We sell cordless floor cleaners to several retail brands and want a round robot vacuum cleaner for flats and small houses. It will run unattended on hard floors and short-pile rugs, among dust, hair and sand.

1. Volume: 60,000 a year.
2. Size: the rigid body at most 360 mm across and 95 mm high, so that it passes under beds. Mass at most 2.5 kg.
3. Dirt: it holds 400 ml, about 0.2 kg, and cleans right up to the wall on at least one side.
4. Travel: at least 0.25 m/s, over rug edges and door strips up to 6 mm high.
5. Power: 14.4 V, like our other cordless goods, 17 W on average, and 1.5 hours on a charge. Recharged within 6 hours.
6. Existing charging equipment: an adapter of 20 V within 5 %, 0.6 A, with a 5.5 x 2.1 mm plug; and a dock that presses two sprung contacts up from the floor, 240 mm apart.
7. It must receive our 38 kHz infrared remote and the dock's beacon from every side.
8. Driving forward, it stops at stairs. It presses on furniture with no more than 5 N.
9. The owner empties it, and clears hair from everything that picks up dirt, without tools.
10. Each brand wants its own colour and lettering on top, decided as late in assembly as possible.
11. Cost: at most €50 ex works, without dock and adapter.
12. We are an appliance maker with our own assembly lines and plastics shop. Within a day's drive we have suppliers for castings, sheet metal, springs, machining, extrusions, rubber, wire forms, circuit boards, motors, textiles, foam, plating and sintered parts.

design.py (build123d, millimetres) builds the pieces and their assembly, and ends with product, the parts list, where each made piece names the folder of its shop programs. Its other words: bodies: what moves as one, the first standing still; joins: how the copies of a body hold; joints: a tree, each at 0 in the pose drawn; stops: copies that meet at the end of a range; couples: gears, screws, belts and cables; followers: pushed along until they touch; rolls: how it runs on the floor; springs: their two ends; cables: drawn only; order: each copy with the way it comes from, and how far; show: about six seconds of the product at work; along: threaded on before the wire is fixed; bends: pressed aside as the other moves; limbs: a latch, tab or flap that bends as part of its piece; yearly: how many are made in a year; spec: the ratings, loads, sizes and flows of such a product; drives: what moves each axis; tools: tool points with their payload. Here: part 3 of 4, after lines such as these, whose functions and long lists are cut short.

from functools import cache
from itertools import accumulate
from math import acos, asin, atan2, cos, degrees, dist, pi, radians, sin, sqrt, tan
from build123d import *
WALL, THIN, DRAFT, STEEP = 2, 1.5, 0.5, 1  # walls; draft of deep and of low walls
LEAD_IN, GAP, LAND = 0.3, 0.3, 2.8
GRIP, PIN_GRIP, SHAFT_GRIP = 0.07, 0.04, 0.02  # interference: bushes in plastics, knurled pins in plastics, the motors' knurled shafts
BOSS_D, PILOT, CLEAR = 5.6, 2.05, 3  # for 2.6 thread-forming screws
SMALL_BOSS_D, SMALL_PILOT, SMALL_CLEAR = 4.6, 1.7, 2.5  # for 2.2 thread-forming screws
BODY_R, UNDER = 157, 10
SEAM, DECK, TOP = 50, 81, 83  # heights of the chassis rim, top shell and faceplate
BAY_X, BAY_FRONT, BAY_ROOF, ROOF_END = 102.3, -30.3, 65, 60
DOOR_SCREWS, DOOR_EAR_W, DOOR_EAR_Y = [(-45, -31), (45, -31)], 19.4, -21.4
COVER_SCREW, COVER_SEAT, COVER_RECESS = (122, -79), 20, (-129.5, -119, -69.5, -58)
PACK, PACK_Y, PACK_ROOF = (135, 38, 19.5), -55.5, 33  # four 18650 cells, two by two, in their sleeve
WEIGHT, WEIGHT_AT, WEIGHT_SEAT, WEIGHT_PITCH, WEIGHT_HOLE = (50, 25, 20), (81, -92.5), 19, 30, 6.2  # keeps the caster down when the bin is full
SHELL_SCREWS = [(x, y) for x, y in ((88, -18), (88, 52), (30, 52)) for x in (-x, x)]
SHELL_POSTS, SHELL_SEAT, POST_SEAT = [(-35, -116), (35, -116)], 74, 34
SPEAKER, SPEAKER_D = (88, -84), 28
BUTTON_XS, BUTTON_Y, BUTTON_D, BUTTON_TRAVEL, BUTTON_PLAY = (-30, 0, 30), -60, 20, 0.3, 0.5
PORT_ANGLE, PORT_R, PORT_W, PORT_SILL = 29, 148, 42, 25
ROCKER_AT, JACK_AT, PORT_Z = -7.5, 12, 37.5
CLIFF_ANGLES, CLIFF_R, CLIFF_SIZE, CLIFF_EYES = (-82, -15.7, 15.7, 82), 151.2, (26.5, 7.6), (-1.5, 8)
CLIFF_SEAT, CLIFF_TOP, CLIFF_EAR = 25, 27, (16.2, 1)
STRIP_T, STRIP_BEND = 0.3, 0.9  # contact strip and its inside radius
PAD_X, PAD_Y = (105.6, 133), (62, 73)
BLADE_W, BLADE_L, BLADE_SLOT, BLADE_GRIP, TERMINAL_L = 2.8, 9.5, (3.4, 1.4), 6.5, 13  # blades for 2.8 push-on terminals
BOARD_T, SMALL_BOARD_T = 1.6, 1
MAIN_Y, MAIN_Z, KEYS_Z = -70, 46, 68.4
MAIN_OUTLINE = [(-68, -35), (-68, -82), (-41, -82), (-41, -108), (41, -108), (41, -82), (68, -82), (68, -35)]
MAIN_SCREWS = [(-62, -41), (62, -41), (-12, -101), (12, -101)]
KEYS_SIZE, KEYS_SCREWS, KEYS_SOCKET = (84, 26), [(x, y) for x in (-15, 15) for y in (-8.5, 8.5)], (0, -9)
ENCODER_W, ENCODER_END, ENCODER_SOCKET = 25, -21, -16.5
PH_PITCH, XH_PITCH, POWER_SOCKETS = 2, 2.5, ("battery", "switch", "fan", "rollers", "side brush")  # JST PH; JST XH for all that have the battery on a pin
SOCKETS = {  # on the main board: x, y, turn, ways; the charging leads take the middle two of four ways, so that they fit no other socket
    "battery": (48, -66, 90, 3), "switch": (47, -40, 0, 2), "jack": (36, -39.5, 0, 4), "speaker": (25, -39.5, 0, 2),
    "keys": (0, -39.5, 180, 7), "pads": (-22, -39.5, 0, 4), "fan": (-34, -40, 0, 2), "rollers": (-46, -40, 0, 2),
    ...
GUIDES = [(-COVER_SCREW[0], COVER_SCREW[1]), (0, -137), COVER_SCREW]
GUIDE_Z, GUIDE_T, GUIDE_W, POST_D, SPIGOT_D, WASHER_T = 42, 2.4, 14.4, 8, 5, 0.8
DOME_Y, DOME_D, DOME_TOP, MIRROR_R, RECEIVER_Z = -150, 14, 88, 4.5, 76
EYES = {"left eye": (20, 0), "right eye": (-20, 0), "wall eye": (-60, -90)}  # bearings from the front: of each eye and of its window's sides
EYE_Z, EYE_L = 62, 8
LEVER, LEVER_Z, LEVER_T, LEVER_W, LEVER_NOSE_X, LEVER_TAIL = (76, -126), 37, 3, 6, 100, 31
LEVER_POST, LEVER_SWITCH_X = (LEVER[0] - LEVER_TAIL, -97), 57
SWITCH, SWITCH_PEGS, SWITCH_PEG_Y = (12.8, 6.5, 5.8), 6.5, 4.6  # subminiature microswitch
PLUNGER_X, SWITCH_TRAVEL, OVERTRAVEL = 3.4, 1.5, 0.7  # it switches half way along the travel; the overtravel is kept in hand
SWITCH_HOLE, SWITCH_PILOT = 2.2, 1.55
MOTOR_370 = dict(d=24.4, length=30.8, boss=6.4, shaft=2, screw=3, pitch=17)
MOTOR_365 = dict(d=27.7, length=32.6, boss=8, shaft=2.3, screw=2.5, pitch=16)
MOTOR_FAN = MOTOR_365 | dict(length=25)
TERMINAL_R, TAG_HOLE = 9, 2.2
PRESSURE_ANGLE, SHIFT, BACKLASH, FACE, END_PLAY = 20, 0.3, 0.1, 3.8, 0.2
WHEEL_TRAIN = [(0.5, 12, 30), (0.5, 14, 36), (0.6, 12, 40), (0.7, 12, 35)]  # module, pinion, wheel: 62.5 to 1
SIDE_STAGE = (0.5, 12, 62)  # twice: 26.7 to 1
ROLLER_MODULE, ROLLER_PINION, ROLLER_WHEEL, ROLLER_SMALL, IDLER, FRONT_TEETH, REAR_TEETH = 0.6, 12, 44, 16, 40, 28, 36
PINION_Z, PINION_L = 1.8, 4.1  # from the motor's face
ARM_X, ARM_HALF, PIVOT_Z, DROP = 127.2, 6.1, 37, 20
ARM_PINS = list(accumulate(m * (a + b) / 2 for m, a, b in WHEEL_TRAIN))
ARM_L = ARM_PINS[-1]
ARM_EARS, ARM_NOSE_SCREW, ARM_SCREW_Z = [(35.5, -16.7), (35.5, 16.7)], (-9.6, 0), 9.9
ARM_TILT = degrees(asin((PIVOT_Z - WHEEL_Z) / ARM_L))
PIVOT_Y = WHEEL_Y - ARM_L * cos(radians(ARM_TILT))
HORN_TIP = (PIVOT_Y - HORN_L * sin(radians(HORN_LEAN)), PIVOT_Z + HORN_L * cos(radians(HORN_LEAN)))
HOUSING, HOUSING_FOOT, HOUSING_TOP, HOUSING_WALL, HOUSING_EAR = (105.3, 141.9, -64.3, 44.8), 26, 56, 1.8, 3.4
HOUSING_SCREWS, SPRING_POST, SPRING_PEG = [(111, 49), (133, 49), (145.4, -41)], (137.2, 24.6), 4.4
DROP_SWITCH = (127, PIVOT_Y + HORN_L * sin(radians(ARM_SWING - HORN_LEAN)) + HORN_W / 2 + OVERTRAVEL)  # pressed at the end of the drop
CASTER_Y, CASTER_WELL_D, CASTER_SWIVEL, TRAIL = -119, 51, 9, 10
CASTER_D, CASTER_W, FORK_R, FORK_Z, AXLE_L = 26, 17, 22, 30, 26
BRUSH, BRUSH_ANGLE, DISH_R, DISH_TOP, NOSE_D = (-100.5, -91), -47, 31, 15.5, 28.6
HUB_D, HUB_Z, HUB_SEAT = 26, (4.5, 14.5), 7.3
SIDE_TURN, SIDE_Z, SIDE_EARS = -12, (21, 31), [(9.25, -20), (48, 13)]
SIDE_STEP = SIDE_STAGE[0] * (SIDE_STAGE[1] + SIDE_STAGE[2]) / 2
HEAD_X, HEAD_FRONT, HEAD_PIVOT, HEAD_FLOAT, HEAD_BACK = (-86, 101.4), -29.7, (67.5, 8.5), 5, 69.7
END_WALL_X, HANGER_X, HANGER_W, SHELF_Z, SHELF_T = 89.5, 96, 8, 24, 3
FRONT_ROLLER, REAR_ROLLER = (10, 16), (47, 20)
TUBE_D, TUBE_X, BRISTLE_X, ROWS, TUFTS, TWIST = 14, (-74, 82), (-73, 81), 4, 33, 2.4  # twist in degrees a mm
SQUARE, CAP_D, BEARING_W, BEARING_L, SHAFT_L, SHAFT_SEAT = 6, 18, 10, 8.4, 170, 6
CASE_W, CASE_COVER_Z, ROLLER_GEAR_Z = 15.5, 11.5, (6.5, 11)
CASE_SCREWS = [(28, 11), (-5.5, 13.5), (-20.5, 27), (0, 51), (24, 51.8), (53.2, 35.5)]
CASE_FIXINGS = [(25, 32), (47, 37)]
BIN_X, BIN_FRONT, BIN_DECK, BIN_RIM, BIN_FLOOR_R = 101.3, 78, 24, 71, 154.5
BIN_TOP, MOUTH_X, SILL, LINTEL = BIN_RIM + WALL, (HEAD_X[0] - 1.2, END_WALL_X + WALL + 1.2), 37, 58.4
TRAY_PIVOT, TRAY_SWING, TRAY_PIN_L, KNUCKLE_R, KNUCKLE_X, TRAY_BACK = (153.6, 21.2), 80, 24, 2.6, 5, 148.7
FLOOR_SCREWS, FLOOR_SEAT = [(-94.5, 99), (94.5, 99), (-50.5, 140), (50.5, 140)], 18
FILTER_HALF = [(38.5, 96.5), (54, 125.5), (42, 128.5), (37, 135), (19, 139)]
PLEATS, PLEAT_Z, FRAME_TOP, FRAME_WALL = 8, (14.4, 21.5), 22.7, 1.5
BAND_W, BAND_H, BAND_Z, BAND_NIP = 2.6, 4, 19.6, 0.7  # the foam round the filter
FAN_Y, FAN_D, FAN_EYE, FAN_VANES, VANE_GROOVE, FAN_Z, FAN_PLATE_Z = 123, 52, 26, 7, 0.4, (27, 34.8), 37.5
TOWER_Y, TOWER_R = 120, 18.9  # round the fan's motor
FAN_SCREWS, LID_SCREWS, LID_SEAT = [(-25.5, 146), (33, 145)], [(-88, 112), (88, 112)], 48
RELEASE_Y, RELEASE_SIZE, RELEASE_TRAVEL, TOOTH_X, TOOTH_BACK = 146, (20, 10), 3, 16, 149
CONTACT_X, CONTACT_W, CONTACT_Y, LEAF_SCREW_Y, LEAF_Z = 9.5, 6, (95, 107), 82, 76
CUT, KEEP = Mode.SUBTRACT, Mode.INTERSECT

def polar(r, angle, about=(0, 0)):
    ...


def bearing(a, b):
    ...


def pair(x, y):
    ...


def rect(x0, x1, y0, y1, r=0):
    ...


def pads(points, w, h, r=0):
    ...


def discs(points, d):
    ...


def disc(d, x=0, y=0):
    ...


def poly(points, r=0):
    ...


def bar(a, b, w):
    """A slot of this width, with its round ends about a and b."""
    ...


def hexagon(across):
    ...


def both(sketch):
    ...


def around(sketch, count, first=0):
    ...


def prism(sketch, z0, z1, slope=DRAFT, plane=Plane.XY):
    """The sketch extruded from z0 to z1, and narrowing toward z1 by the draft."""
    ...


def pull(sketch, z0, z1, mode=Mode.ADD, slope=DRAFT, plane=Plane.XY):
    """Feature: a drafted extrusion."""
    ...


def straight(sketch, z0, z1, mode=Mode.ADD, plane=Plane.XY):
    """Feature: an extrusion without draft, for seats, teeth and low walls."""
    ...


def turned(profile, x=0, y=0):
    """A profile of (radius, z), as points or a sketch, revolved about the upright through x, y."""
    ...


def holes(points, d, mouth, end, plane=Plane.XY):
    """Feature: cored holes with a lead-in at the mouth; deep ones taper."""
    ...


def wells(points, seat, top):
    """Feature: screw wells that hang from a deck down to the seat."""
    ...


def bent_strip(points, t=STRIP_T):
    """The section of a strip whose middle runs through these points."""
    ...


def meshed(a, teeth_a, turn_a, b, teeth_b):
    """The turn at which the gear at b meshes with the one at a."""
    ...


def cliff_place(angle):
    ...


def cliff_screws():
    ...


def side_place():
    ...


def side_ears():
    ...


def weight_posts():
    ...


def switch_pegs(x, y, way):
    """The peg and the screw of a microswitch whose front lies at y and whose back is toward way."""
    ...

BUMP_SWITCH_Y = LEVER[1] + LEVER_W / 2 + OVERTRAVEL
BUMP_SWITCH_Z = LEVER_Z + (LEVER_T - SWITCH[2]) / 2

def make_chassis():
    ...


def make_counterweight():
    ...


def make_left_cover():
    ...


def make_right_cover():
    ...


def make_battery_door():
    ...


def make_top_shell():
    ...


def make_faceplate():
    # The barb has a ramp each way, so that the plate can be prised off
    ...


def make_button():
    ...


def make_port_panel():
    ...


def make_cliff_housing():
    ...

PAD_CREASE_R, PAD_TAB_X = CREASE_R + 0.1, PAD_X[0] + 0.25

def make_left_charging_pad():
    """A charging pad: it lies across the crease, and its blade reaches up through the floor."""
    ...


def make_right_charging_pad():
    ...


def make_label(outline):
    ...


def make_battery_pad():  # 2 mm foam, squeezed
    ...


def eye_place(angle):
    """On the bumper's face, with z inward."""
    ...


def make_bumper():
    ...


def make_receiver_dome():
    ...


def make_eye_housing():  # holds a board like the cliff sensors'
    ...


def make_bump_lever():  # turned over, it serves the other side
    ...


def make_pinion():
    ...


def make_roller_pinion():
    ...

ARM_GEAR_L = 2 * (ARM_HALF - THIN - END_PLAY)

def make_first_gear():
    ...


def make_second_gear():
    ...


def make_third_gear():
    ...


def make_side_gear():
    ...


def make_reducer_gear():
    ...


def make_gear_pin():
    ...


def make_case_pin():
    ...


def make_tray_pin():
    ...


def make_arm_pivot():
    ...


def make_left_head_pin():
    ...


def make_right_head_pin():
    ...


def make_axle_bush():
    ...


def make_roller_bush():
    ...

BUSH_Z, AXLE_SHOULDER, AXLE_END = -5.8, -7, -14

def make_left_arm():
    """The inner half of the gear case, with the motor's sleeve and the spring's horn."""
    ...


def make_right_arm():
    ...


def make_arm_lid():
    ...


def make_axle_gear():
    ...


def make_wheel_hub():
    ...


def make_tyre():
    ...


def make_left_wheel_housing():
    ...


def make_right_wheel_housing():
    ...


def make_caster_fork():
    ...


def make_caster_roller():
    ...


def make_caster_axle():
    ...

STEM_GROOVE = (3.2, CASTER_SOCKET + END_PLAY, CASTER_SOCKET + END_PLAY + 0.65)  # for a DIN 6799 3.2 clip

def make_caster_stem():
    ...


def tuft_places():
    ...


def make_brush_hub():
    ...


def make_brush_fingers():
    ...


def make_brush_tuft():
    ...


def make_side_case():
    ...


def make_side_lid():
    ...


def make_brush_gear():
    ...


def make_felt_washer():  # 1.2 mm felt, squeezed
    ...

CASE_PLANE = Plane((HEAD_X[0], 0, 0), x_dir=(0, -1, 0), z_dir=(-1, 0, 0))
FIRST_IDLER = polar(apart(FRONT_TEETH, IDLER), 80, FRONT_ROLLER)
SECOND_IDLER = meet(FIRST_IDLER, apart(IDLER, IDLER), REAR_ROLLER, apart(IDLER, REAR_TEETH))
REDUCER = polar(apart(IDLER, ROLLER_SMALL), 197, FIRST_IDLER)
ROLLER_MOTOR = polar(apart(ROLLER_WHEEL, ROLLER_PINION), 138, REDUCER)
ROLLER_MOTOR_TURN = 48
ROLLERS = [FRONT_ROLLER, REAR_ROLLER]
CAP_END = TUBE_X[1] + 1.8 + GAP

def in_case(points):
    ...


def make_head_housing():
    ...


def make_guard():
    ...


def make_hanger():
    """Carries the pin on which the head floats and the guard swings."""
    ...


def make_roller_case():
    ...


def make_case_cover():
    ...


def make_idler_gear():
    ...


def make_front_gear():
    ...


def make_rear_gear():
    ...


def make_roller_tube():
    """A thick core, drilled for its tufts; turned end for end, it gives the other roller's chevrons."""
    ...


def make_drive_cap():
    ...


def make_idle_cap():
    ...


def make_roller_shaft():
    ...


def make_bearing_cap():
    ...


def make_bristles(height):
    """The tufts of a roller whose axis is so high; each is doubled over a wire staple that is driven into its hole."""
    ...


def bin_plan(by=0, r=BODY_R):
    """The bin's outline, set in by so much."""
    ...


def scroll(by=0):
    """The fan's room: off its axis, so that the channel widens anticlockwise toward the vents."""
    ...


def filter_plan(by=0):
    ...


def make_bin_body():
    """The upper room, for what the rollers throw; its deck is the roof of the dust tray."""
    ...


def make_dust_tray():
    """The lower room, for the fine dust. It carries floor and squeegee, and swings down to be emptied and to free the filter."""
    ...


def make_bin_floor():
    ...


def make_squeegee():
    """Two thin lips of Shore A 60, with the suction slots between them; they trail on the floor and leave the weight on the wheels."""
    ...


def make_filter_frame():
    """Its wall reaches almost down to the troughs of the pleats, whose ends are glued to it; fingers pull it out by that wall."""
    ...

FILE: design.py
def make_filter_pleats():
    (low, high), (x, y0), (x1, y1) = PLEAT_Z, *FILTER_HALF[:2]

    def section(y):
        pitch = 2 * (x + (x1 - x) * (y - y0) / (y1 - y0)) / PLEATS
        folds = [(k - PLEATS / 2) * pitch for k in range(PLEATS)]
        under = [(f + u * pitch, z) for f in folds for u, z in ((0, high - 0.8), (0.07, low + 1.2), (0.3, low), (0.7, low), (0.93, low + 1.2))]
        over = [(f + u * pitch, z) for f in folds for u, z in ((0.07, high), (0.16, low + 1.6), (0.84, low + 1.6), (0.93, high))]
        return Wire.make_polygon([(u, y, z) for u, z in [*under, (-folds[0], high - 0.8), (-folds[0], high), *over[::-1], (folds[0], high)]])

    with BuildPart() as pleats:
        add(Solid.make_loft([section(y0 - 1), section(142)], ruled=True))
        straight(filter_plan(-0.01), 0, 30, KEEP)
    return pleats.part


def make_filter_gasket():  # a foam band round the frame, squeezed by a quarter in the collar
    with BuildPart() as gasket:
        straight(filter_plan(FRAME_WALL + BAND_W) - filter_plan(FRAME_WALL), 0, BAND_H)
    return gasket.part


def make_fan_plate():
    motor, low, high = MOTOR_FAN, FAN_PLATE_Z, FAN_PLATE_Z + THIN
    with BuildPart() as plate:
        straight(scroll(-0.1) & disc(2 * (BODY_R - 2.3)), low, high)
        tower = bar((0, TOWER_Y), (0, 200), 2 * TOWER_R + 3.6) - bar((0, TOWER_Y), (0, 200), 2 * TOWER_R)
        pull(tower & disc(2 * (BODY_R - 2.3)), high, BIN_RIM)  # keeps the dirt from the motor; the lid bears on it
        pull(disc(9.6, 0, RELEASE_Y), high, BIN_RIM - THIN - RELEASE_TRAVEL)  # guides the release's spring and stops it
        pull(disc(6.9, 0, RELEASE_Y), BIN_RIM - THIN - RELEASE_TRAVEL, high, CUT)
        straight(disc(motor["boss"] + 0.1, 0, FAN_Y) + discs(pair(motor["pitch"] / 2, FAN_Y), 2.7) + discs(FAN_SCREWS, CLEAR), low, high, CUT)
    return plate.part


def vanes():
    with BuildSketch() as vane:
        with BuildLine() as line:
            ThreePointArc(polar(FAN_EYE / 2 + 1, 0), polar(19.5, -29), polar(FAN_D / 2 - 1.4, -50))
        trace(line.line, 1.2)
    return around(vane.sketch, FAN_VANES)


def make_impeller():
    low, high = FAN_Z[0] + 1.2, FAN_Z[1]
    with BuildPart() as impeller:
        straight(disc(FAN_D), high - 1.2, high)
        pull(vanes(), high - 1.2, low - VANE_GROOVE, slope=STEEP)
        pull(disc(6), high - 1.2, low + 2.5, slope=5)
        pull(disc(6), high, high + 2, slope=5)
        holes([(0, 0)], MOTOR_FAN["shaft"] - PIN_GRIP, high + 2, low + 2.5)
    return impeller.part


def make_impeller_shroud():
    with BuildPart() as shroud:
        straight(disc(FAN_D) - disc(FAN_EYE - 1), FAN_Z[0], FAN_Z[0] + 1.2)
        straight(vanes(), FAN_Z[0] + 1.2, FAN_Z[0] + 1.2 - VANE_GROOVE, CUT)  # locates the vanes for welding
    return shroud.part


def make_bin_lid():
    w, h = RELEASE_SIZE
    with BuildPart() as lid:
        straight(bin_plan(0.26), BIN_RIM, BIN_TOP)
        pull(rect(MOUTH_X[0] + 0.2, MOUTH_X[1] - 0.2, BIN_FRONT + 0.26, BIN_FRONT + 1.8), BIN_RIM, LINTEL)  # closes the mouth down to the spout
        straight(poly([(BIN_FRONT, BIN_TOP - 1), (BIN_FRONT + 4, BIN_TOP), (BIN_FRONT, BIN_TOP)]), -BIN_X, BIN_X, CUT, Plane.YZ)  # leads in under the top shell
        straight((bin_plan(2) - bin_plan(3.2)) - scroll(3) - rect(-110, 110, 0, BIN_FRONT + 5), BIN_RIM, BIN_RIM - 2)
        wells(FAN_SCREWS, FAN_PLATE_Z + THIN, BIN_TOP)
        wells(LID_SCREWS, LID_SEAT, BIN_TOP)
        pull(pads([(0, RELEASE_Y)], w + 4, h + 4, 4), BIN_TOP, DECK - 1)
        pull(pads([(0, RELEASE_Y)], w + 0.5, h + 0.5, 2.2), BIN_RIM, DECK - 1, CUT)
        straight(pads(pair(TOOTH_X, TOOTH_BACK - 2.5), 3.6, 5.6) + pads(pair(CONTACT_X, CONTACT_Y[1]), *BLADE_SLOT), BIN_RIM, BIN_TOP, CUT)
        straight(pads([(4 * k, FAN_Y) for k in range(-3, 4)], 2.4, 18, 1), BIN_RIM, BIN_TOP, CUT)  # cools the motor
    return lid.part


def make_bin_release():
    w, h = RELEASE_SIZE
    low = BIN_RIM - THIN
    tooth = poly([(TOOTH_BACK - 5, BIN_RIM), (TOOTH_BACK, BIN_RIM), (TOOTH_BACK - 0.05, BIN_TOP + 2.6), (TOOTH_BACK - 1, BIN_TOP + 2.6), (TOOTH_BACK - 4.95, BIN_TOP)])
    with BuildPart() as release:
        pull(pads([(0, RELEASE_Y)], w, h, 2), BIN_RIM, TOP - 1)
        fillet(release.edges().group_by(Axis.Z)[-1], 1)
        straight(pads([(0, RELEASE_Y)], 2 * TOOTH_X + 5, h + 2, 1), low, BIN_RIM)
        pull(both(rect(1, w / 2 - THIN, RELEASE_Y - h / 2 + THIN, RELEASE_Y + h / 2 - THIN)), low, TOP - 1 - THIN, CUT)
        add(prism(tooth, -20, 20, 0, Plane.YZ) & prism(pads(pair(TOOTH_X, RELEASE_Y), 3, 20), BIN_RIM, TOP))
    return release.part


PAD_SECTION = [(CONTACT_Y[0], BIN_TOP + STRIP_T / 2), (CONTACT_Y[1] + 0.35, BIN_TOP + STRIP_T / 2), (CONTACT_Y[1] + 0.35, BIN_TOP - BLADE_L)]
PAD_SHOULDER = CONTACT_Y[1] - 1.6
LEAF_SECTION = [(LEAF_SCREW_Y - 6, LEAF_Z - STRIP_T / 2), (LEAF_SCREW_Y + 6, LEAF_Z - STRIP_T / 2), (101, BIN_TOP + 1.5 * STRIP_T - 0.02), (104.5, BIN_TOP + 2)]


def make_bin_pad():
    with BuildPart() as pad:
        straight(bent_strip(PAD_SECTION), -BLADE_W / 2, BLADE_W / 2, plane=Plane.YZ)
        straight(rect(-CONTACT_W / 2, CONTACT_W / 2, CONTACT_Y[0], PAD_SHOULDER), BIN_TOP, BIN_TOP + STRIP_T)
    return pad.part


def make_contact_leaf():
    with BuildPart() as leaf:
        straight(bent_strip(LEAF_SECTION), -CONTACT_W / 2, CONTACT_W / 2, plane=Plane.YZ)
        straight(disc(SMALL_CLEAR, 0, LEAF_SCREW_Y), LEAF_Z - 1, LEAF_Z + 1, CUT)
    return leaf.part


# ---------------------------------------------------------------- boards and springs


def bare_board(outline, thickness):
    with BuildPart() as board:
        straight(outline, 0, thickness)
    return board.part


def make_main_board():
    return bare_board(Pos(0, -MAIN_Y) * (poly(MAIN_OUTLINE, 1) - discs(MAIN_SCREWS, CLEAR)), BOARD_T)


def make_key_board():
    return bare_board(pads([(0, 0)], *KEYS_SIZE, 1) - discs(KEYS_SCREWS, CLEAR), BOARD_T)


def make_encoder_board():
    return bare_board(disc(ENCODER_W) + rect(ENCODER_END, 0, -ENCODER_W / 2, ENCODER_W / 2) - disc(7) - discs([(0, -TERMINAL_R), (0, TERMINAL_R)], TAG_HOLE), SMALL_BOARD_T)


def make_cliff_board():
    return bare_board(pads([(0, 0)], CLIFF_SIZE[0] - 0.5, CLIFF_SIZE[1] - 0.2, 1), SMALL_BOARD_T)

# Tension springs are measured inside their hooks, which bear on the far sides of the pegs.
# A wheel's spring pulls with 4.7 N and up to 3 N of initial tension, 3.3 N at the tyre. The rated torque adds 3 N,
# so the arm stays on its stop under its 7.5 N of the body's weight.
WHEEL_SPRING = dict(wire=0.8, outer=7, active_coils=64, free_length=62.8, ends="hooks")
LEVER_SPRING = dict(wire=0.4, outer=4.5, active_coils=32, free_length=20.6, ends="hooks")  # the bumper trips at about 3 N
RELEASE_SPRING = dict(wire=0.6, outer=6, active_coils=14, free_length=39, ends="closed")  # 5 N as fitted


def wheel_spring_ends(side=1):
    x, z = side * SPRING_POST[0], HORN_TIP[1]
    return (x, HORN_TIP[0] - SPRING_PEG / 2, z), (x, SPRING_POST[1] + SPRING_PEG / 2, z)


def lever_spring_ends(side=1):
    x, z = side * LEVER_POST[0], LEVER_Z + LEVER_T / 2
    return (x, LEVER[1] + 1, z), (x, LEVER_POST[1] + 1.5, z)


def release_spring_ends():
    return (0, RELEASE_Y, FAN_PLATE_Z + THIN), (0, RELEASE_Y, BIN_RIM - THIN)


def make_spring(spring, ends):
    with BuildPart() as coil:
        straight(disc(spring["outer"]) - disc(spring["outer"] - 2 * spring["wire"]), 0, dist(*ends))
    return coil.part


# ---------------------------------------------------------------- bought parts


def make_screw(d, length, head=None):
    """A cross-recessed pan head screw; without the head's sizes it is a thread-forming one."""
    (head_d, head_h), point = head or (1.9 * d, 0.83 * d), 0.12 * d if head else 0.8 * d
    tip = 0.38 * d if head else 0.1 * d
    with BuildPart() as screw:
        add(turned([(0, -length), (tip, -length), (d / 2, point - length), (d / 2, 0), (head_d / 2, 0), (head_d / 2, 0.55 * head_h), (0.32 * head_d, head_h), (0, head_h)]))
        straight(pads([(0, 0)], 0.52 * head_d, 0.2 * d) + pads([(0, 0)], 0.2 * d, 0.52 * head_d), head_h, 0.45 * head_h, CUT)
    return screw.part


def make_ring(bore, d, thickness):
    with BuildPart() as ring:
        straight(disc(d) - disc(bore), 0, thickness)
    return ring.part


def make_clip():
    with BuildPart() as clip:
        straight(disc(7) - disc(STEM_GROOVE[0]) - poly([(0, -1.35), (4, -1.6), (4, 1.6), (0, 1.35)]), 0, 0.6)
    return clip.part


def make_motor(motor):
    """The can, with its face at z = 0 and its two tags behind."""
    back, screws = -motor["length"], [(0, side * motor["pitch"] / 2) for side in (-1, 1)]
    with BuildPart() as can:
        straight(disc(motor["d"]), 0, back)
        fillet(can.edges().filter_by(GeomType.CIRCLE), 0.8)
        straight(disc(motor["boss"]), back - 1.5, 1.3)
        straight(pads([(0, -TERMINAL_R), (0, TERMINAL_R)], 2, 0.5), back, back - 3)
        straight(disc(motor["shaft"] + 0.06), back - 1.5, 1.3, CUT)
        straight(discs(screws, motor["screw"]), 0, -3.5, CUT)
    return can.part


def motor_threads(motor):
    return [{"male": False, "d": motor["screw"], "pitch": {3: 0.5, 2.5: 0.45}[motor["screw"]], "from": [0, y, 0], "to": [0, y, -3.5]} for y in (-motor["pitch"] / 2, motor["pitch"] / 2)]


def make_rotor(motor, front, tail=1.5):
    with BuildPart() as shaft:
        straight(disc(motor["shaft"]), -motor["length"] - tail, front)
        straight(disc(motor["shaft"] + SHAFT_GRIP), PINION_Z - 0.3, front)
    return shaft.part


def make_microswitch():
    w, depth, h = SWITCH
    with BuildPart() as switch:
        straight(rect(-w / 2, w / 2, 0, depth) - discs(switch_pegs(0, 0, 1), SWITCH_HOLE), -h / 2, h / 2)
        straight(pads([(x, depth + 1.5) for x in (-5, 0, 5)], 0.5, 3), -0.8, 0.8)
        straight(disc(1.9, PLUNGER_X), 0, -2.4 - OVERTRAVEL, CUT, Plane.XZ)
    return switch.part


def make_microswitch_plunger():
    with BuildPart() as plunger:
        straight(disc(1.8, PLUNGER_X), OVERTRAVEL, -2.4, plane=Plane.XZ)
    return plunger.part


def make_key_switch():
    with BuildPart() as switch:
        straight(pads([(0, 0)], 6, 6), 0, 3.5)
        straight(disc(3.5), 1.5 - BUTTON_TRAVEL, 3.5, CUT)
    return switch.part


def make_key_plunger():
    with BuildPart() as plunger:
        straight(disc(3.4), 1.5, 5)
    return plunger.part


def make_rocker():
    with BuildPart() as rocker:
        straight(pads([(0, 0)], 21, 15), 0, 2)
        straight(pads([(0, 0)], 19, 12.7), 0, -11)
        straight(both(rect(7.9, 9.6, -3, 3)), -0.4, -9.5, CUT)
        straight(both(poly([(8.9, -10), (9.5, -10), (10.1, -3), (10.1, -WALL - 0.05), (9.5, -WALL - 0.05), (9.5, -3)])), -2.5, 2.5, plane=Plane.XZ)  # spring ears
        straight(pads(pair(3.5, 0), 0.8, 4.8), -11, -17.1)
        straight(poly([(-8.3, 2), (8.3, 2), (8.3, 5.1), (0, 3.1), (-8.3, 3.1)]), -5, 5, plane=Plane.XZ)
    return rocker.part


def make_jack():
    with BuildPart() as jack:
        add(turned([(0, -13), (3.25, -13), (3.25, -8), (4, -8), (4, 0), (5, 0), (5, 2), (2.85, 2), (2.85, -7), (1, -7), (1, 1), (0, 1)]))
    return jack.part


def make_jack_nut():
    with BuildPart() as nut:
        straight(hexagon(13) - disc(8), 0, 4)
    return nut.part


def make_terminal():
    """A 2.8 push-on terminal, with its mouth at z = 0."""
    with BuildPart() as terminal:
        straight(pads([(0, 0)], BLADE_W + 1, 2, 0.6), 0, TERMINAL_L)
        straight(pads([(0, 0)], BLADE_W + 0.1, STRIP_T - 0.02), 0, BLADE_GRIP, CUT)
    return terminal.part


def make_pack():
    length, width, height = PACK
    with BuildPart() as pack:
        straight(pads([(0, height / 2)], width, height, 8), -length / 2, length / 2, plane=Plane.YZ)
    return pack.part


def make_speaker():
    with BuildPart() as speaker:
        add(turned([(0, -5), (8, -5), (8, -3.4), (SPEAKER_D / 2, -2.6), (SPEAKER_D / 2, 0), (SPEAKER_D / 2 - 1.5, 0), (6, -1.4), (0, -0.8)]))
    return speaker.part


def make_receiver():
    with BuildPart() as receiver:
        straight(disc(7.94), 0, 6)
        fillet(receiver.edges().group_by(Axis.Z)[-1], 2.5)
        straight(pads([(x, 0) for x in (-2.5, 0, 2.5)], 0.6, 0.5), 0, -2.5)
    return receiver.part


# ---------------------------------------------------------------- places

SIDES = (1, -1)  # left, right
OVER = Rot(180, 0, 0)


def at(points, z, turn=Location()):
    return [Pos(x, y, z) * turn for x, y in points]


def sided(x, y):
    return [(side * x, y) for side in SIDES]


def toward(a, b):
    return Plane(a, z_dir=Vector(b) - Vector(a)).location


ARMS = [Plane((side * ARM_X, PIVOT_Y, PIVOT_Z), x_dir=(0, *polar(1, -ARM_TILT)), z_dir=(side, 0, 0)).location for side in SIDES]
ARM_TURNS = list(accumulate(WHEEL_TRAIN, lambda turn, stage: meshed((0, 0), stage[1], turn, (1, 0), stage[2]), initial=0))[1:]
AXLES = [arm * Pos(ARM_L, 0) * Rot(0, 0, ARM_TURNS[-1]) for arm in ARMS]
ENCODER = Pos(0, 0, -MOTOR_370["length"]) * OVER
SIDE_GEAR_TURN = meshed((0, 0), SIDE_STAGE[2], BRUSH_ANGLE - SIDE_TURN, (1, 0), SIDE_STAGE[1])
SIDE_MOTOR = side_place() * Pos(2 * SIDE_STEP, 0, SIDE_Z[1] + THIN)
BRUSH_PLACE = Pos(*BRUSH) * Rot(0, 0, BRUSH_ANGLE)
FORK = Pos(0, CASTER_Y) * Rot(0, 0, CASTER_SWIVEL)
CASTER_AXLE = FORK * Pos(0, TRAIL, CASTER_D / 2) * Rot(0, 90, 0)
FAN_MOTOR = Pos(0, FAN_Y, FAN_PLATE_Z + THIN) * Rot(0, 0, 90) * OVER
PORT = Plane((*polar(PORT_R, PORT_ANGLE), PORT_Z), x_dir=(*polar(1, PORT_ANGLE + 90), 0), z_dir=(*polar(1, PORT_ANGLE), 0)).location
DROP_SWITCHES = [Pos(side * DROP_SWITCH[0], DROP_SWITCH[1], HORN_TIP[1]) * Rot(0, 90 - 90 * side, 0) for side in SIDES]
BUMP_SWITCHES = [Pos(side * LEVER_SWITCH_X, BUMP_SWITCH_Y, LEVER_Z + LEVER_T / 2) * Rot(0, 90 + 90 * side, 0) for side in SIDES]
SWITCHES = DROP_SWITCHES + BUMP_SWITCHES
PLUNGERS = [place * Pos(0, -SWITCH_TRAVEL) for place in DROP_SWITCHES] + BUMP_SWITCHES
SWITCH_SCREWS = at(sided(*switch_pegs(*DROP_SWITCH, 1)[1]), HORN_TIP[1] + SWITCH[2] / 2) + at(sided(*switch_pegs(LEVER_SWITCH_X, BUMP_SWITCH_Y, 1)[1]), BUMP_SWITCH_Z + SWITCH[2])
KEYS = at([(x, BUTTON_Y) for x in BUTTON_XS], KEYS_Z + BOARD_T)
EYE_PLACES = [eye_place(angle) for angle, _ in EYES.values()]
SENSORS = [cliff_place(angle) * Pos(0, 0, CLIFF_TOP) for angle in CLIFF_ANGLES] + [place * Pos(0, 0, EYE_L) for place in EYE_PLACES]
PAD_TERMINALS = at(sided(PAD_TAB_X, sum(PAD_Y) / 2), UNDER - STRIP_T / 2 + BLADE_L - BLADE_GRIP, Rot(0, 0, 90))
FAN_TERMINALS = at(sided(CONTACT_X, PAD_SECTION[-1][0]), PAD_SECTION[-1][1] + BLADE_GRIP, OVER)


def roller_train():
    """Where each gear of the head stands, turned to mesh with the one before."""
    gears = {"front": (FRONT_ROLLER, 0)}
    for name, point, count, mate, mate_count in (
        ("first idler", FIRST_IDLER, IDLER, "front", FRONT_TEETH), ("second idler", SECOND_IDLER, IDLER, "first idler", IDLER),
        ("rear", REAR_ROLLER, REAR_TEETH, "second idler", IDLER), ("reducer", REDUCER, ROLLER_SMALL, "first idler", IDLER),
        ("pinion", ROLLER_MOTOR, ROLLER_PINION, "reducer", ROLLER_WHEEL),
    ):
        a, b = in_case([gears[mate][0], point])
        gears[name] = point, meshed(a, mate_count, gears[mate][1], b, count)
    return {name: CASE_PLANE.location * Pos(*in_case([point])[0]) * Rot(0, 0, turn) for name, (point, turn) in gears.items()}


TRAIN = roller_train()
CASE = CASE_PLANE.location
HEAD_MOTOR = CASE * Pos(*in_case([ROLLER_MOTOR])[0]) * Rot(0, 0, 90 - ROLLER_MOTOR_TURN)


def on_roller(name, x):
    return TRAIN[name] * Pos(0, 0, HEAD_X[0] - x)


def motor_screws(place, motor):
    return [place * Pos(0, side * motor["pitch"] / 2, THIN) for side in SIDES]


if __name__ == "__main__":
    screw, long_screw, small_screw, short_screw = make_screw(2.6, 8), make_screw(2.6, 9.5), make_screw(2.2, 9.5), make_screw(2.2, 4.5)
    floor_screw, terminal, eye_housing = make_screw(2.6, 6.5), make_terminal(), make_eye_housing()
    m3_screw, m25_screw, switch_screw, washer = make_screw(3, 4, (5.6, 2.4)), make_screw(2.5, 4, (5, 2.1)), make_screw(2, 10), make_ring(3.2, 9, WASHER_T)
    gear_pin, case_pin, pivot_pin = make_gear_pin(), make_case_pin(), make_arm_pivot()
    motor_370, pinion, button, hanger, lever = make_motor(MOTOR_370), make_pinion(), make_button(), make_hanger(), make_bump_lever()
    arm_lid, axle_gear, axle_bush, hub, tyre = make_arm_lid(), make_axle_gear(), make_axle_bush(), make_wheel_hub(), make_tyre()
    first_gear, second_gear, third_gear, idler = make_first_gear(), make_second_gear(), make_third_gear(), make_idler_gear()
    wheel_rotor, magnet, encoder = make_rotor(MOTOR_370, 6, 6), make_ring(MOTOR_370["shaft"] - SHAFT_GRIP, 12, 3), make_encoder_board()
    wheel_spring, lever_spring = make_spring(WHEEL_SPRING, wheel_spring_ends()), make_spring(LEVER_SPRING, lever_spring_ends())
    switch, plunger, key_switch, key_plunger = make_microswitch(), make_microswitch_plunger(), make_key_switch(), make_key_plunger()
    cliff_housing, cliff_board, tuft, bin_pad, leaf = make_cliff_housing(), make_cliff_board(), make_brush_tuft(), make_bin_pad(), make_contact_leaf()
    tube, drive_cap, idle_cap, bearing_cap, roller_bush = make_roller_tube(), make_drive_cap(), make_idle_cap(), make_bearing_cap(), make_roller_bush()
    roller_shaft, gear_z, rollers = make_roller_shaft(), THIN + END_PLAY, ("front", "rear")
    tubes = [on_roller("front", sum(TUBE_X) / 2) * OVER, on_roller("rear", sum(TUBE_X) / 2)]
    bearings = [Plane.YZ.location * Pos(y, z, CAP_END) for y, z in ROLLERS]
    washers = at(GUIDES, GUIDE_Z + GUIDE_T + GAP) + at(sided(*LEVER), LEVER_Z + LEVER_T + END_PLAY) + at(weight_posts(), WEIGHT_SEAT + WEIGHT[2])
    assembly = Compound(children=[
        make_chassis(),  # Chassis-1
        make_left_cover(),  # Left cover-1
        make_right_cover(),  # Right cover-1
        *[place * screw for place in at(sided(*COVER_SCREW), COVER_SEAT - WALL, OVER)],  # Cover screw
        make_battery_door(),  # Battery door-1
        *[place * screw for place in at(DOOR_SCREWS, UNDER + WALL + 0.2, OVER)],  # Door screw
        Pos(0, PACK_Y, UNDER + WALL) * make_battery_pad(),  # Battery pad-1
        Pos(0, PACK_Y, PACK_ROOF - PACK[2]) * make_pack(),  # Battery-1
        make_label(rect(-32.3, 32.3, -72.2, -37.4, 0.5)),  # Rating label-1
        make_label(rect(74.3, 124.5, -73.6, -47.4, 2)),  # Serial label-1
        make_label(disc(15.6, 46.6, -97.2)),  # Inspection label-1
        make_left_charging_pad(),  # Left charging pad-1
        make_right_charging_pad(),  # Right charging pad-1
        *[place * terminal for place in PAD_TERMINALS + FAN_TERMINALS],  # Terminal
        Pos(*WEIGHT_AT, WEIGHT_SEAT) * make_counterweight(),  # Counterweight-1
        *[cliff_place(angle) * cliff_housing for angle in CLIFF_ANGLES],  # Cliff housing
        *[place * cliff_board for place in SENSORS],  # Cliff board
        *[place * screw for place in at(cliff_screws(), CLIFF_TOP)],  # Cliff screw
        PORT * make_port_panel(),  # Port panel-1
        PORT * Pos(ROCKER_AT, 0) * make_rocker(),  # Main switch-1
        PORT * Pos(JACK_AT, 0) * make_jack(),  # Charging socket-1
        PORT * Pos(JACK_AT, 0, -WALL - 4) * Rot(0, 0, 30) * make_jack_nut(),  # Socket nut-1
        Pos(0, MAIN_Y, MAIN_Z) * make_main_board(),  # Main board-1
        *[place * screw for place in at(MAIN_SCREWS, MAIN_Z + BOARD_T)],  # Board screw
        make_top_shell(),  # Top shell-1
        *[place * screw for place in at(SHELL_SCREWS, SHELL_SEAT + THIN) + at(SHELL_POSTS, POST_SEAT + THIN)],  # Shell screw
        make_faceplate(),  # Faceplate-1
        *[Pos(x, BUTTON_Y) * button for x in BUTTON_XS],  # Button
        Pos(0, BUTTON_Y, KEYS_Z) * make_key_board(),  # Key board-1
        *[place * key_switch for place in KEYS],  # Key switch
        *[place * key_plunger for place in KEYS],  # Key plunger
        *[Pos(0, BUTTON_Y) * place * screw for place in at(KEYS_SCREWS, KEYS_Z, OVER)],  # Key board screw
        Pos(*SPEAKER, DECK - WALL) * make_speaker(),  # Speaker-1
        *[Pos(side * CONTACT_X, 0) * leaf for side in SIDES],  # Contact leaf
        *[place * short_screw for place in at(sided(CONTACT_X, LEAF_SCREW_Y), LEAF_Z - STRIP_T, OVER)],  # Leaf screw
        make_bumper(),  # Bumper-1
        Pos(0, DOME_Y) * make_receiver_dome(),  # Receiver dome-1
        Pos(0, DOME_Y, RECEIVER_Z) * make_receiver(),  # Receiver-1
        *[place * eye_housing for place in EYE_PLACES],  # Eye housing
        *[Pos(side * LEVER[0], LEVER[1], LEVER_Z + LEVER_T / 2) * Rot(0, 90 - 90 * side, 0) * lever for side in SIDES],  # Bump lever
        *[toward(*lever_spring_ends(side)) * lever_spring for side in SIDES],  # Lever spring
        *[place * washer for place in washers],  # Washer
        *[place * Pos(0, 0, WASHER_T) * screw for place in washers[:5]],  # Pivot screw
        *[place * Pos(0, 0, WASHER_T) * screw for place in washers[5:]],  # Weight screw
        *[place * switch for place in SWITCHES],  # Microswitch
        *[place * plunger for place in PLUNGERS],  # Switch plunger
        *[place * switch_screw for place in SWITCH_SCREWS],  # Switch screw
        make_left_wheel_housing(),  # Left wheel housing-1
        make_right_wheel_housing(),  # Right wheel housing-1
        *[Pos(side * x, y, HOUSING_FOOT + HOUSING_EAR) * long_screw for side in SIDES for x, y in HOUSING_SCREWS],  # Housing screw
        ARMS[0] * make_left_arm(),  # Left arm-1
        ARMS[1] * make_right_arm(),  # Right arm-1
        *[arm * arm_lid for arm in ARMS],  # Arm lid
        *[arm * place * small_screw for arm in ARMS for place in at([*ARM_EARS, ARM_NOSE_SCREW], ARM_SCREW_Z)],  # Arm screw
        *[arm * Pos(0, 0, 2 * ARM_HALF - 3.8) * pivot_pin for arm in ARMS],  # Arm pivot
        *[toward(*wheel_spring_ends(side)) * wheel_spring for side in SIDES],  # Wheel spring
        *[arm * motor_370 for arm in ARMS],  # Wheel motor
        *[arm * wheel_rotor for arm in ARMS],  # Wheel rotor
        *[arm * ENCODER * encoder for arm in ARMS],  # Encoder board
        *[arm * ENCODER * Pos(0, 0, 3) * magnet for arm in ARMS],  # Encoder magnet
        *[place * m3_screw for motor in (*ARMS, SIDE_MOTOR * OVER) for place in motor_screws(motor, MOTOR_370)],  # Motor screw
        *[arm * Pos(0, 0, PINION_Z) * pinion for arm in ARMS],  # Pinion
        *[arm * Pos(x, 0) * gear_pin for arm in ARMS for x in ARM_PINS[:-1]],  # Gear pin
        *[arm * Pos(ARM_PINS[0], 0, gear_z) * Rot(0, 0, ARM_TURNS[0]) * first_gear for arm in ARMS],  # First gear
        *[arm * Pos(ARM_PINS[1], 0, gear_z + ARM_GEAR_L) * Rot(0, 0, ARM_TURNS[1]) * OVER * second_gear for arm in ARMS],  # Second gear
        *[arm * Pos(ARM_PINS[2], 0, gear_z) * Rot(0, 0, ARM_TURNS[2]) * third_gear for arm in ARMS],  # Third gear
        *[axle * axle_gear for axle in AXLES],  # Axle gear
        *[axle * Pos(0, 0, BUSH_Z) * axle_bush for axle in AXLES],  # Axle bush
        *[axle * hub for axle in AXLES],  # Wheel hub
        *[axle * tyre for axle in AXLES],  # Tyre
        *[axle * Pos(0, 0, AXLE_END - THIN) * OVER * screw for axle in AXLES],  # Wheel screw
        FORK * make_caster_fork(),  # Caster fork-1
        FORK * make_caster_stem(),  # Caster stem-1
        FORK * Pos(0, 0, STEM_GROOVE[1]) * make_clip(),  # Caster clip-1
        CASTER_AXLE * make_caster_roller(),  # Caster roller-1
        CASTER_AXLE * Pos(0, 0, -AXLE_L / 2) * make_caster_axle(),  # Caster axle-1
        side_place() * make_side_case(),  # Side case-1
        side_place() * make_side_lid(),  # Side lid-1
        *[place * long_screw for place in at(side_ears(), SIDE_Z[1] + THIN)],  # Side case screw
        SIDE_MOTOR * OVER * motor_370,  # Side motor-1
        SIDE_MOTOR * OVER * make_rotor(MOTOR_370, 6),  # Side rotor-1
        SIDE_MOTOR * Rot(0, 0, meshed((0, 0), SIDE_STAGE[2], SIDE_GEAR_TURN, (1, 0), SIDE_STAGE[1])) * OVER * Pos(0, 0, PINION_Z) * pinion,  # Pinion-3
        side_place() * Pos(SIDE_STEP, 0, SIDE_Z[0]) * gear_pin,  # Gear pin-7
        side_place() * Pos(SIDE_STEP, 0, SIDE_Z[1] - END_PLAY) * Rot(0, 0, SIDE_GEAR_TURN) * OVER * make_side_gear(),  # Side gear-1
        BRUSH_PLACE * make_brush_gear(),  # Brush gear-1
        BRUSH_PLACE * Pos(0, 0, HUB_Z[1]) * make_felt_washer(),  # Felt washer-1
        BRUSH_PLACE * make_brush_hub(),  # Brush hub-1
        BRUSH_PLACE * make_brush_fingers(),  # Brush fingers-1
        *[BRUSH_PLACE * place * tuft for place in tuft_places()],  # Brush tuft
        make_head_housing(),  # Head housing-1
        make_guard(),  # Guard-1
        *[Pos(side * HANGER_X, *HEAD_PIVOT) * hanger for side in SIDES],  # Hanger
        *[place * long_screw for place in at(sided(HANGER_X, HEAD_PIVOT[0]), SHELF_Z + SHELF_T)],  # Hanger screw
        Pos(HANGER_X + HANGER_W / 2, *HEAD_PIVOT) * Rot(0, -90, 0) * make_left_head_pin(),  # Left head pin-1
        Pos(-HANGER_X - HANGER_W / 2 - GAP, *HEAD_PIVOT) * Rot(0, 90, 0) * make_right_head_pin(),  # Right head pin-1
        CASE * make_roller_case(),  # Roller case-1
        CASE * make_case_cover(),  # Case cover-1
        *[CASE * place * screw for place in at(in_case(CASE_FIXINGS), THIN)],  # Case screw
        *[CASE * place * small_screw for place in at(in_case(CASE_SCREWS), CASE_COVER_Z + THIN)],  # Case cover screw
        HEAD_MOTOR * make_motor(MOTOR_365),  # Roller motor-1
        HEAD_MOTOR * make_rotor(MOTOR_365, 6.5),  # Roller rotor-1
        *[place * m25_screw for motor in (HEAD_MOTOR, FAN_MOTOR) for place in motor_screws(motor, MOTOR_365)],  # Small motor screw
        TRAIN["pinion"] * Pos(0, 0, PINION_Z) * make_roller_pinion(),  # Roller pinion-1
        *[TRAIN[name] * case_pin for name in ("reducer", "first idler", "second idler")],  # Case pin
        TRAIN["reducer"] * Pos(0, 0, gear_z) * make_reducer_gear(),  # Reducer gear-1
        *[TRAIN[name] * idler for name in ("first idler", "second idler")],  # Idler gear
        TRAIN["front"] * make_front_gear(),  # Front gear-1
        TRAIN["rear"] * make_rear_gear(),  # Rear gear-1
        *[place * tube for place in tubes],  # Roller tube
        *[on_roller(name, TUBE_X[0]) * drive_cap for name in rollers],  # Drive cap
        *[on_roller(name, TUBE_X[1]) * OVER * idle_cap for name in rollers],  # Idle cap
        *[on_roller(name, TUBE_X[0] - SHAFT_SEAT) * OVER * roller_shaft for name in rollers],  # Roller shaft
        tubes[0] * make_bristles(FRONT_ROLLER[1]),  # Short bristles-1
        tubes[1] * make_bristles(REAR_ROLLER[1]),  # Long bristles-1
        *[place * bearing_cap for place in bearings],  # Bearing cap
        *[place * roller_bush for place in bearings],  # Roller bush
        make_bin_body(),  # Bin body-1
        make_dust_tray(),  # Dust tray-1
        Pos(TRAY_PIN_L / 2, *TRAY_PIVOT) * Rot(0, -90, 0) * make_tray_pin(),  # Tray pin-1
        make_bin_floor(),  # Bin floor-1
        *[place * floor_screw for place in at(FLOOR_SCREWS, FLOOR_SEAT - THIN, OVER)],  # Floor screw
        make_squeegee(),  # Squeegee-1
        make_filter_frame(),  # Filter frame-1
        make_filter_pleats(),  # Filter-1
        Pos(0, 0, BAND_Z) * make_filter_gasket(),  # Filter gasket-1
        make_fan_plate(),  # Fan plate-1
        FAN_MOTOR * make_motor(MOTOR_FAN),  # Fan motor-1
        FAN_MOTOR * make_rotor(MOTOR_FAN, 9),  # Fan rotor-1
        Pos(0, FAN_Y) * make_impeller(),  # Impeller-1
        Pos(0, FAN_Y) * make_impeller_shroud(),  # Impeller shroud-1
        make_bin_lid(),  # Bin lid-1
        *[place * long_screw for place in at(FAN_SCREWS, FAN_PLATE_Z + 2 * THIN) + at(LID_SCREWS, LID_SEAT + THIN)],  # Lid screw
        make_bin_release(),  # Bin release-1
        toward(*release_spring_ends()) * make_spring(RELEASE_SPRING, release_spring_ends()),  # Release spring-1
        *[Pos(side * CONTACT_X, 0) * bin_pad for side in SIDES],  # Bin pad
    ])


# ---------------------------------------------------------------- the product

UP, DOWN, REAR, FORE, LEFT, RIGHT = [0, 0, 1], [0, 0, -1], [0, 1, 0], [0, -1, 0], [1, 0, 0], [-1, 0, 0]
HANDS = [(1, "left", 1), (2, "right", -1)]  # copy number, name, side
BLACK, DARK, YELLOW, IVORY = "#1b1b1d plastic", "#3a3a3e plastic", "#eda51c plastic", "#ece8dc plastic"
POM, SINTERED, STRIP, STAINLESS = "acetal (POM)", "sintered bronze", "phosphor bronze", "stainless steel 304"


def copies(name, first, last=None):
    return [f"{name}-{n}" for n in range(first, (last or first) + 1)]


def where(place, *offset):
    return [round(v, 3) for v in (place * Pos(*offset or (0, 0, 0))).position]


def axis_of(place, way=(0, 0, 1)):
    return [round(b - a, 5) for a, b in zip(place.position, (place * Pos(*way)).position)]


def made(material, finish, *names, **words):
    return {name: {"folder": name.lower().replace(" ", "_"), "material": material, "finish": finish, **words} for name in names}


def bought(what, *names, **words):
    return {name: {"bought": what, **words} for name in names}


def motor_unit(what, motor, grams, can, rotor):
    return bought(what, can, finish="zinc steel", grams=grams - 1, threads=motor_threads(motor)) | bought(what, rotor, finish="steel", grams=1)


def hinge(name, on, point, axis, **words):
    return {"name": name, "type": "hinge", "on": on, "moves": name, "at": list(point), "axis": axis, **words}


def slide(name, on, point, axis, travel, **words):
    return hinge(name, on, point, axis, range=[0, travel], **words) | {"type": "slide"}


def mesh(follows, drive, follower_teeth, driver_teeth, *between):
    return {"follows": follows, "drive": drive, "ratio": -driver_teeth / follower_teeth, "between": list(between)}


def put(names, way=None, travel=30):
    return {"put": [names] if isinstance(names, str) else names} | ({"from": way, "travel": travel} if way else {})


def group(name, *steps):
    return {"group": name, "steps": list(steps)}


def lead(d, colour, *stations):
    """A cable through points; a body's name among them holds for the points that follow it."""
    body, points = "frame", []
    for station in stations:
        if isinstance(station, str):
            body = station
        else:
            points.append((body, Vector(*station)))
    legs = [(b[1] - a[1]).normalized() for a, b in zip(points, points[1:])]
    ways = [legs[0], *((a + b).normalized() for a, b in zip(legs, legs[1:])), legs[-1]]
    return {"d": d, "finish": f"{colour} plastic", "through": [[body, [round(v, 2) for v in point], [round(v, 3) for v in way]] for (body, point), way in zip(points, ways)]}


def plug(name, before, pin=None):
    """The last points of a lead, which arches down into its socket on the main board, or onto one pin of it."""
    x, y, turn, ways = SOCKETS[name]
    if name == "battery":  # under the board, its pins count the other way
        turn += 180
    if pin:
        x, y = polar((pin - (ways + 1) / 2) * (XH_PITCH if name in POWER_SOCKETS else PH_PITCH), turn, (x, y))
    z, way = MAIN_Z + BOARD_T + 6, bearing((x, y), before)
    if name == "battery":  # its socket faces down, over the hole in the battery's bay
        return (*polar(6, way, (x, y)), PACK_ROOF + 1.6), (*polar(1.6, way, (x, y)), PACK_ROOF + 2.4), (x, y, MAIN_Z - 8), (x, y, MAIN_Z - 7)
    arch = ROOF_WAY if before[1] > BAY_FRONT else z + 9
    return (*polar(7.5, way, (x, y)), arch), (*polar(2.2, way, (x, y)), arch - 2.2), (x, y, z + 1.5), (x, y, z)


def multicore(d, colour, socket, *stations):
    return lead(d, colour, *stations, *plug(socket, stations[-1]))


def cores(d, socket, terminals, *stations, body="frame", first=1, colours=("red", "black", "yellow", "green", "blue", "white", "grey")):
    """Single cores, side by side from a part's terminals to their pins; pin 1's runs on the left (first=1) or on the right (-1)."""
    points = [terminals[len(terminals) // 2], *(s for s in stations if not isinstance(s, str)), SOCKETS[socket][:2]]
    across = [bearing(a, c) + 90 for a, c in zip(points, points[2:])]
    empty = (SOCKETS[socket][3] - len(terminals)) // 2
    for k, (colour, terminal) in enumerate(zip(colours, terminals)):
        turns, aside = iter(across), first * 1.1 * d * ((len(terminals) - 1) / 2 - k)
        way = [s if isinstance(s, str) else (*polar(aside, next(turns), s), s[2]) for s in stations]
        yield lead(d, colour, body, terminal, *way, *plug(socket, way[-1], empty + k + 1))


def tags(place, motor):
    return [where(place, 0, side * TERMINAL_R, -motor["length"] - 3) for side in SIDES]


pieces = {
    **made("ABS", BLACK, "Chassis", "Left cover", "Right cover", "Battery door", "Top shell", "Faceplate", "Bumper", "Port panel", "Cliff housing", "Eye housing", "Hanger"),
    **made("ABS", BLACK, "Left wheel housing", "Right wheel housing", "Roller tube", "Drive cap", "Idle cap"),
    **made("PA6", BLACK, "Left arm", "Right arm", "Arm lid", "Side case", "Side lid"),
    **made("PA6", YELLOW, "Roller case", "Case cover"),
    **made("ABS", DARK, "Bin body", "Dust tray", "Bin lid", "Bin release", "Fan plate", "Filter frame", "Impeller", "Impeller shroud"),
    **made("ABS", YELLOW, "Head housing", "Guard"),

    **made("ABS", "#f2c21a plastic", "Brush hub"),
    **made(POM, IVORY, "First gear", "Second gear", "Third gear", "Axle gear", "Side gear", "Brush gear", "Reducer gear", "Idler gear", "Front gear", "Rear gear", "Bump lever"),
    **made(POM, DARK, "Wheel hub", "Bearing cap"),
    **made(POM, BLACK, "Caster fork", "Caster roller"),
    **made("PC", "clear", "Bin floor"),
    **made("PC", "#c8ccd0 plastic", "Button"),
    **made("PC", "#2a1216 plastic", "Receiver dome"),
    **made("TPU", "#34363a rubber", "Tyre"),
    **made("TPE", "#e6dfb8 rubber", "Squeegee"),
    **made("TPE", "#ece6d8 rubber", "Brush fingers"),
    **made("foam", "black rubber", "Filter gasket", "Battery pad"),
    **made("felt", "grey felt", "Felt washer"),
    **made("brass C360", "brass", "Pinion", "Roller pinion"),
    **made(SINTERED, "bronze", "Axle bush", "Roller bush"),
    **made("cold-heading steel C10C", "zinc steel", "Caster stem"),
    **made("mild steel S235", "zinc steel", "Counterweight"),
    **made(STAINLESS, "steel", "Roller shaft", "Gear pin", "Case pin", "Tray pin", "Arm pivot", "Left head pin", "Right head pin", "Caster axle"),
    **made(STRIP, "nickel", "Left charging pad", "Right charging pad", "Bin pad"),
    **made(STRIP, "nickel", "Contact leaf", flexible=True),
    **made("spring steel", "steel", "Wheel spring", "Lever spring", "Release spring"),
    **made("FR4", "green plastic", "Main board", "Key board", "Encoder board"),
    **made("FR4", BLACK, "Cliff board"),
    **bought("TAPPING 2.6x8", "Cover screw", "Door screw", "Board screw", "Shell screw", "Key board screw", "Pivot screw", "Cliff screw"),
    **bought("TAPPING 2.6x8", "Wheel screw", "Case screw", "Weight screw"),
    **bought("TAPPING 2.6x6.5", "Floor screw"),
    **bought("TAPPING 2.6x9.5", "Side case screw", "Lid screw", "Housing screw", "Hanger screw"),
    **bought("TAPPING 2.2x9.5", "Arm screw", "Case cover screw"),
    **bought("TAPPING 2.2x4.5", "Leaf screw"),
    **bought("TAPPING 2x10", "Switch screw"),
    **bought("ISO7045 M3x4", "Motor screw"),  # with a locking patch; a longer one would reach the armature
    **bought("ISO7045 M2.5x4", "Small motor screw"),  # with a locking patch
    **bought("wide washer DIN 9021, 3.2 x 9 x 0.8", "Washer", finish="zinc steel", grams=0.35),
    **bought("ISO4035 M8x1", "Socket nut"),
    **bought("DIN6799 3.2", "Caster clip"),
    **bought("SWITCH rocker", "Main switch"),
    **bought("JACK 5.5x2.1", "Charging socket"),
    **motor_unit("DC motor 370, 12 V 2 W 5400 rpm, with knurled shaft and tail shaft", MOTOR_370, 52, "Wheel motor", "Wheel rotor"),
    **motor_unit("DC motor 370, 12 V 1.5 W 5400 rpm, with knurled shaft", MOTOR_370, 51, "Side motor", "Side rotor"),
    **motor_unit("DC motor 365, 12 V 6 W 8000 rpm, with knurled shaft", MOTOR_365, 62, "Roller motor", "Roller rotor"),
    **motor_unit("DC motor 355, 12 V 6 W 12000 rpm, with knurled shaft", MOTOR_FAN, 48, "Fan motor", "Fan rotor"),
    **bought("encoder magnet, 8 poles, 12 x 2 x 3", "Encoder magnet", finish="black plastic", grams=1.5),
    **bought("long-stroke microswitch 12.8 x 5.8, stroke 2.2, force 0.75 N at most, 30 V 0.1 A", "Microswitch", finish="black plastic", grams=0.6),
    **bought("long-stroke microswitch 12.8 x 5.8, stroke 2.2, force 0.75 N at most, 30 V 0.1 A", "Switch plunger", finish="red plastic", grams=0.02),
    **bought("tactile switch 6 x 6 x 5, 12 V 50 mA", "Key switch", finish="steel", grams=0.25),
    **bought("tactile switch 6 x 6 x 5, 12 V 50 mA", "Key plunger", finish="black plastic", grams=0.05),
    **bought("lithium-ion battery pack 14.4 V 2000 mAh, 4 x 18650, with protection board and thermistor", "Battery", finish="#2468c8 plastic", grams=190),
    **bought("speaker 28 mm, 8 ohm 0.5 W", "Speaker", finish="black plastic", grams=6),
    **bought("infrared receiver 38 kHz, 3.3 V", "Receiver", finish="black plastic", grams=0.5),
    **bought("nylon bristle tuft 3 x 44", "Brush tuft", finish="white plastic", material="PA6", grams=0.4),
    **bought("nylon bristles 0.15 x 26, 132 tufts with staples", "Short bristles", finish="#101012 plastic", material="PA6", grams=6, flexible=True),
    **bought("nylon bristles 0.15 x 34, 132 tufts with staples", "Long bristles", finish="#101012 plastic", material="PA6", grams=8, flexible=True),
    **bought("push-on terminal 2.8 x 0.3, spring clip", "Terminal", finish="brass", material="brass C260", grams=0.25),
    **bought("pleated nonwoven air filter 108 x 43", "Filter", finish="white fabric", material="felt", grams=3),
    **bought("self-adhesive label 65 x 35", "Rating label", finish="#85898b plastic", material="PET", grams=0.3),
    **bought("self-adhesive label 50 x 26", "Serial label", finish="#d5d8dd plastic", material="PET", grams=0.2),
    **bought("self-adhesive label 16 round", "Inspection label", finish="#d5dddd plastic", material="PET", grams=0.03),
}

bodies = {
    "frame": ["Chassis-1"],
    "bumper": ["Bumper-1", "Receiver dome-1", "Receiver-1", *copies("Eye housing", 1, 3), *copies("Cliff board", 5, 7)],
    "caster": ["Caster fork-1", "Caster stem-1", "Caster clip-1", "Caster axle-1"],
    "caster roller": ["Caster roller-1"],
    "side brush": ["Brush gear-1", "Brush hub-1", "Brush fingers-1", "Felt washer-1", *copies("Brush tuft", 1, 3)],
    "side gear": ["Side gear-1"],
    "side rotor": ["Side rotor-1", "Pinion-3"],
    "head": ["Head housing-1", "Roller case-1", "Case cover-1", "Roller motor-1", *copies("Case screw", 1, 2), *copies("Case cover screw", 1, 6),
             *copies("Small motor screw", 1, 2), *copies("Case pin", 1, 3), *copies("Bearing cap", 1, 2), *copies("Roller bush", 1, 2)],
    "guard": ["Guard-1"],
    "front roller": ["Front gear-1", "Roller tube-1", "Drive cap-1", "Idle cap-1", "Roller shaft-1", "Short bristles-1"],
    "rear roller": ["Rear gear-1", "Roller tube-2", "Drive cap-2", "Idle cap-2", "Roller shaft-2", "Long bristles-1"],
    "first idler": ["Idler gear-1"],
    "second idler": ["Idler gear-2"],
    "reducer": ["Reducer gear-1"],
    "roller rotor": ["Roller rotor-1", "Roller pinion-1"],
    "bin": ["Bin body-1", "Filter frame-1", "Filter-1", "Filter gasket-1", "Fan plate-1", "Fan motor-1", "Bin lid-1", "Release spring-1",
            *copies("Lid screw", 1, 4), *copies("Small motor screw", 3, 4), *copies("Bin pad", 1, 2), *copies("Terminal", 3, 4)],
    "tray": ["Dust tray-1", "Tray pin-1", "Bin floor-1", "Squeegee-1", *copies("Floor screw", 1, 4)],
    "fan": ["Fan rotor-1", "Impeller-1", "Impeller shroud-1"],
    "release": ["Bin release-1"],
}

joins = [
    ["Faceplate-1", "Top shell-1", "snap"], ["Speaker-1", "Top shell-1", "glue"], ["Main switch-1", "Port panel-1", "snap"],
    ["Rating label-1", "Battery door-1", "glue"], ["Serial label-1", "Left cover-1", "glue"], ["Inspection label-1", "Chassis-1", "glue"],
    ["Battery pad-1", "Battery door-1", "glue"], ["Left charging pad-1", "Chassis-1", "glue"], ["Right charging pad-1", "Chassis-1", "glue"],
    ["Receiver dome-1", "Bumper-1", "glue"], ["Receiver-1", "Receiver dome-1", "glue"],
    ["Caster stem-1", "Caster fork-1", "press"], ["Caster axle-1", "Caster fork-1", "snap"],
    ["Pinion-3", "Side rotor-1", "press"], ["Gear pin-7", "Side case-1", "press"], ["Brush fingers-1", "Brush hub-1", "press"], ["Brush hub-1", "Brush gear-1", "snap"],
    ["Left head pin-1", "Hanger-1", "press"], ["Right head pin-1", "Hanger-2", "press"], ["Roller pinion-1", "Roller rotor-1", "press"],
    ["Filter-1", "Filter frame-1", "glue"], ["Filter gasket-1", "Filter frame-1", "glue"], ["Filter gasket-1", "Bin body-1", "press"], ["Tray pin-1", "Dust tray-1", "press"],
    ["Impeller-1", "Fan rotor-1", "press"], ["Impeller shroud-1", "Impeller-1", "weld"],
    *(["Brush fingers-1", tuft, "overmould"] for tuft in copies("Brush tuft", 1, 3)),
    *([pin, "Roller case-1", "press"] for pin in copies("Case pin", 1, 3)),
    *([f"Cliff board-{n}", f"Cliff housing-{n}", "glue"] for n in range(1, 5)),
    *([f"Cliff board-{n + 4}", f"Eye housing-{n}", "glue"] for n in (1, 2, 3)),
    *([eye, "Bumper-1", "glue"] for eye in copies("Eye housing", 1, 3)),
    *([f"Terminal-{n}", blade, "clamp"] for n, blade in enumerate(["Left charging pad-1", "Right charging pad-1", *copies("Bin pad", 1, 2)], 1)),
    ["Short bristles-1", "Roller tube-1", "press"], ["Long bristles-1", "Roller tube-2", "press"],
]
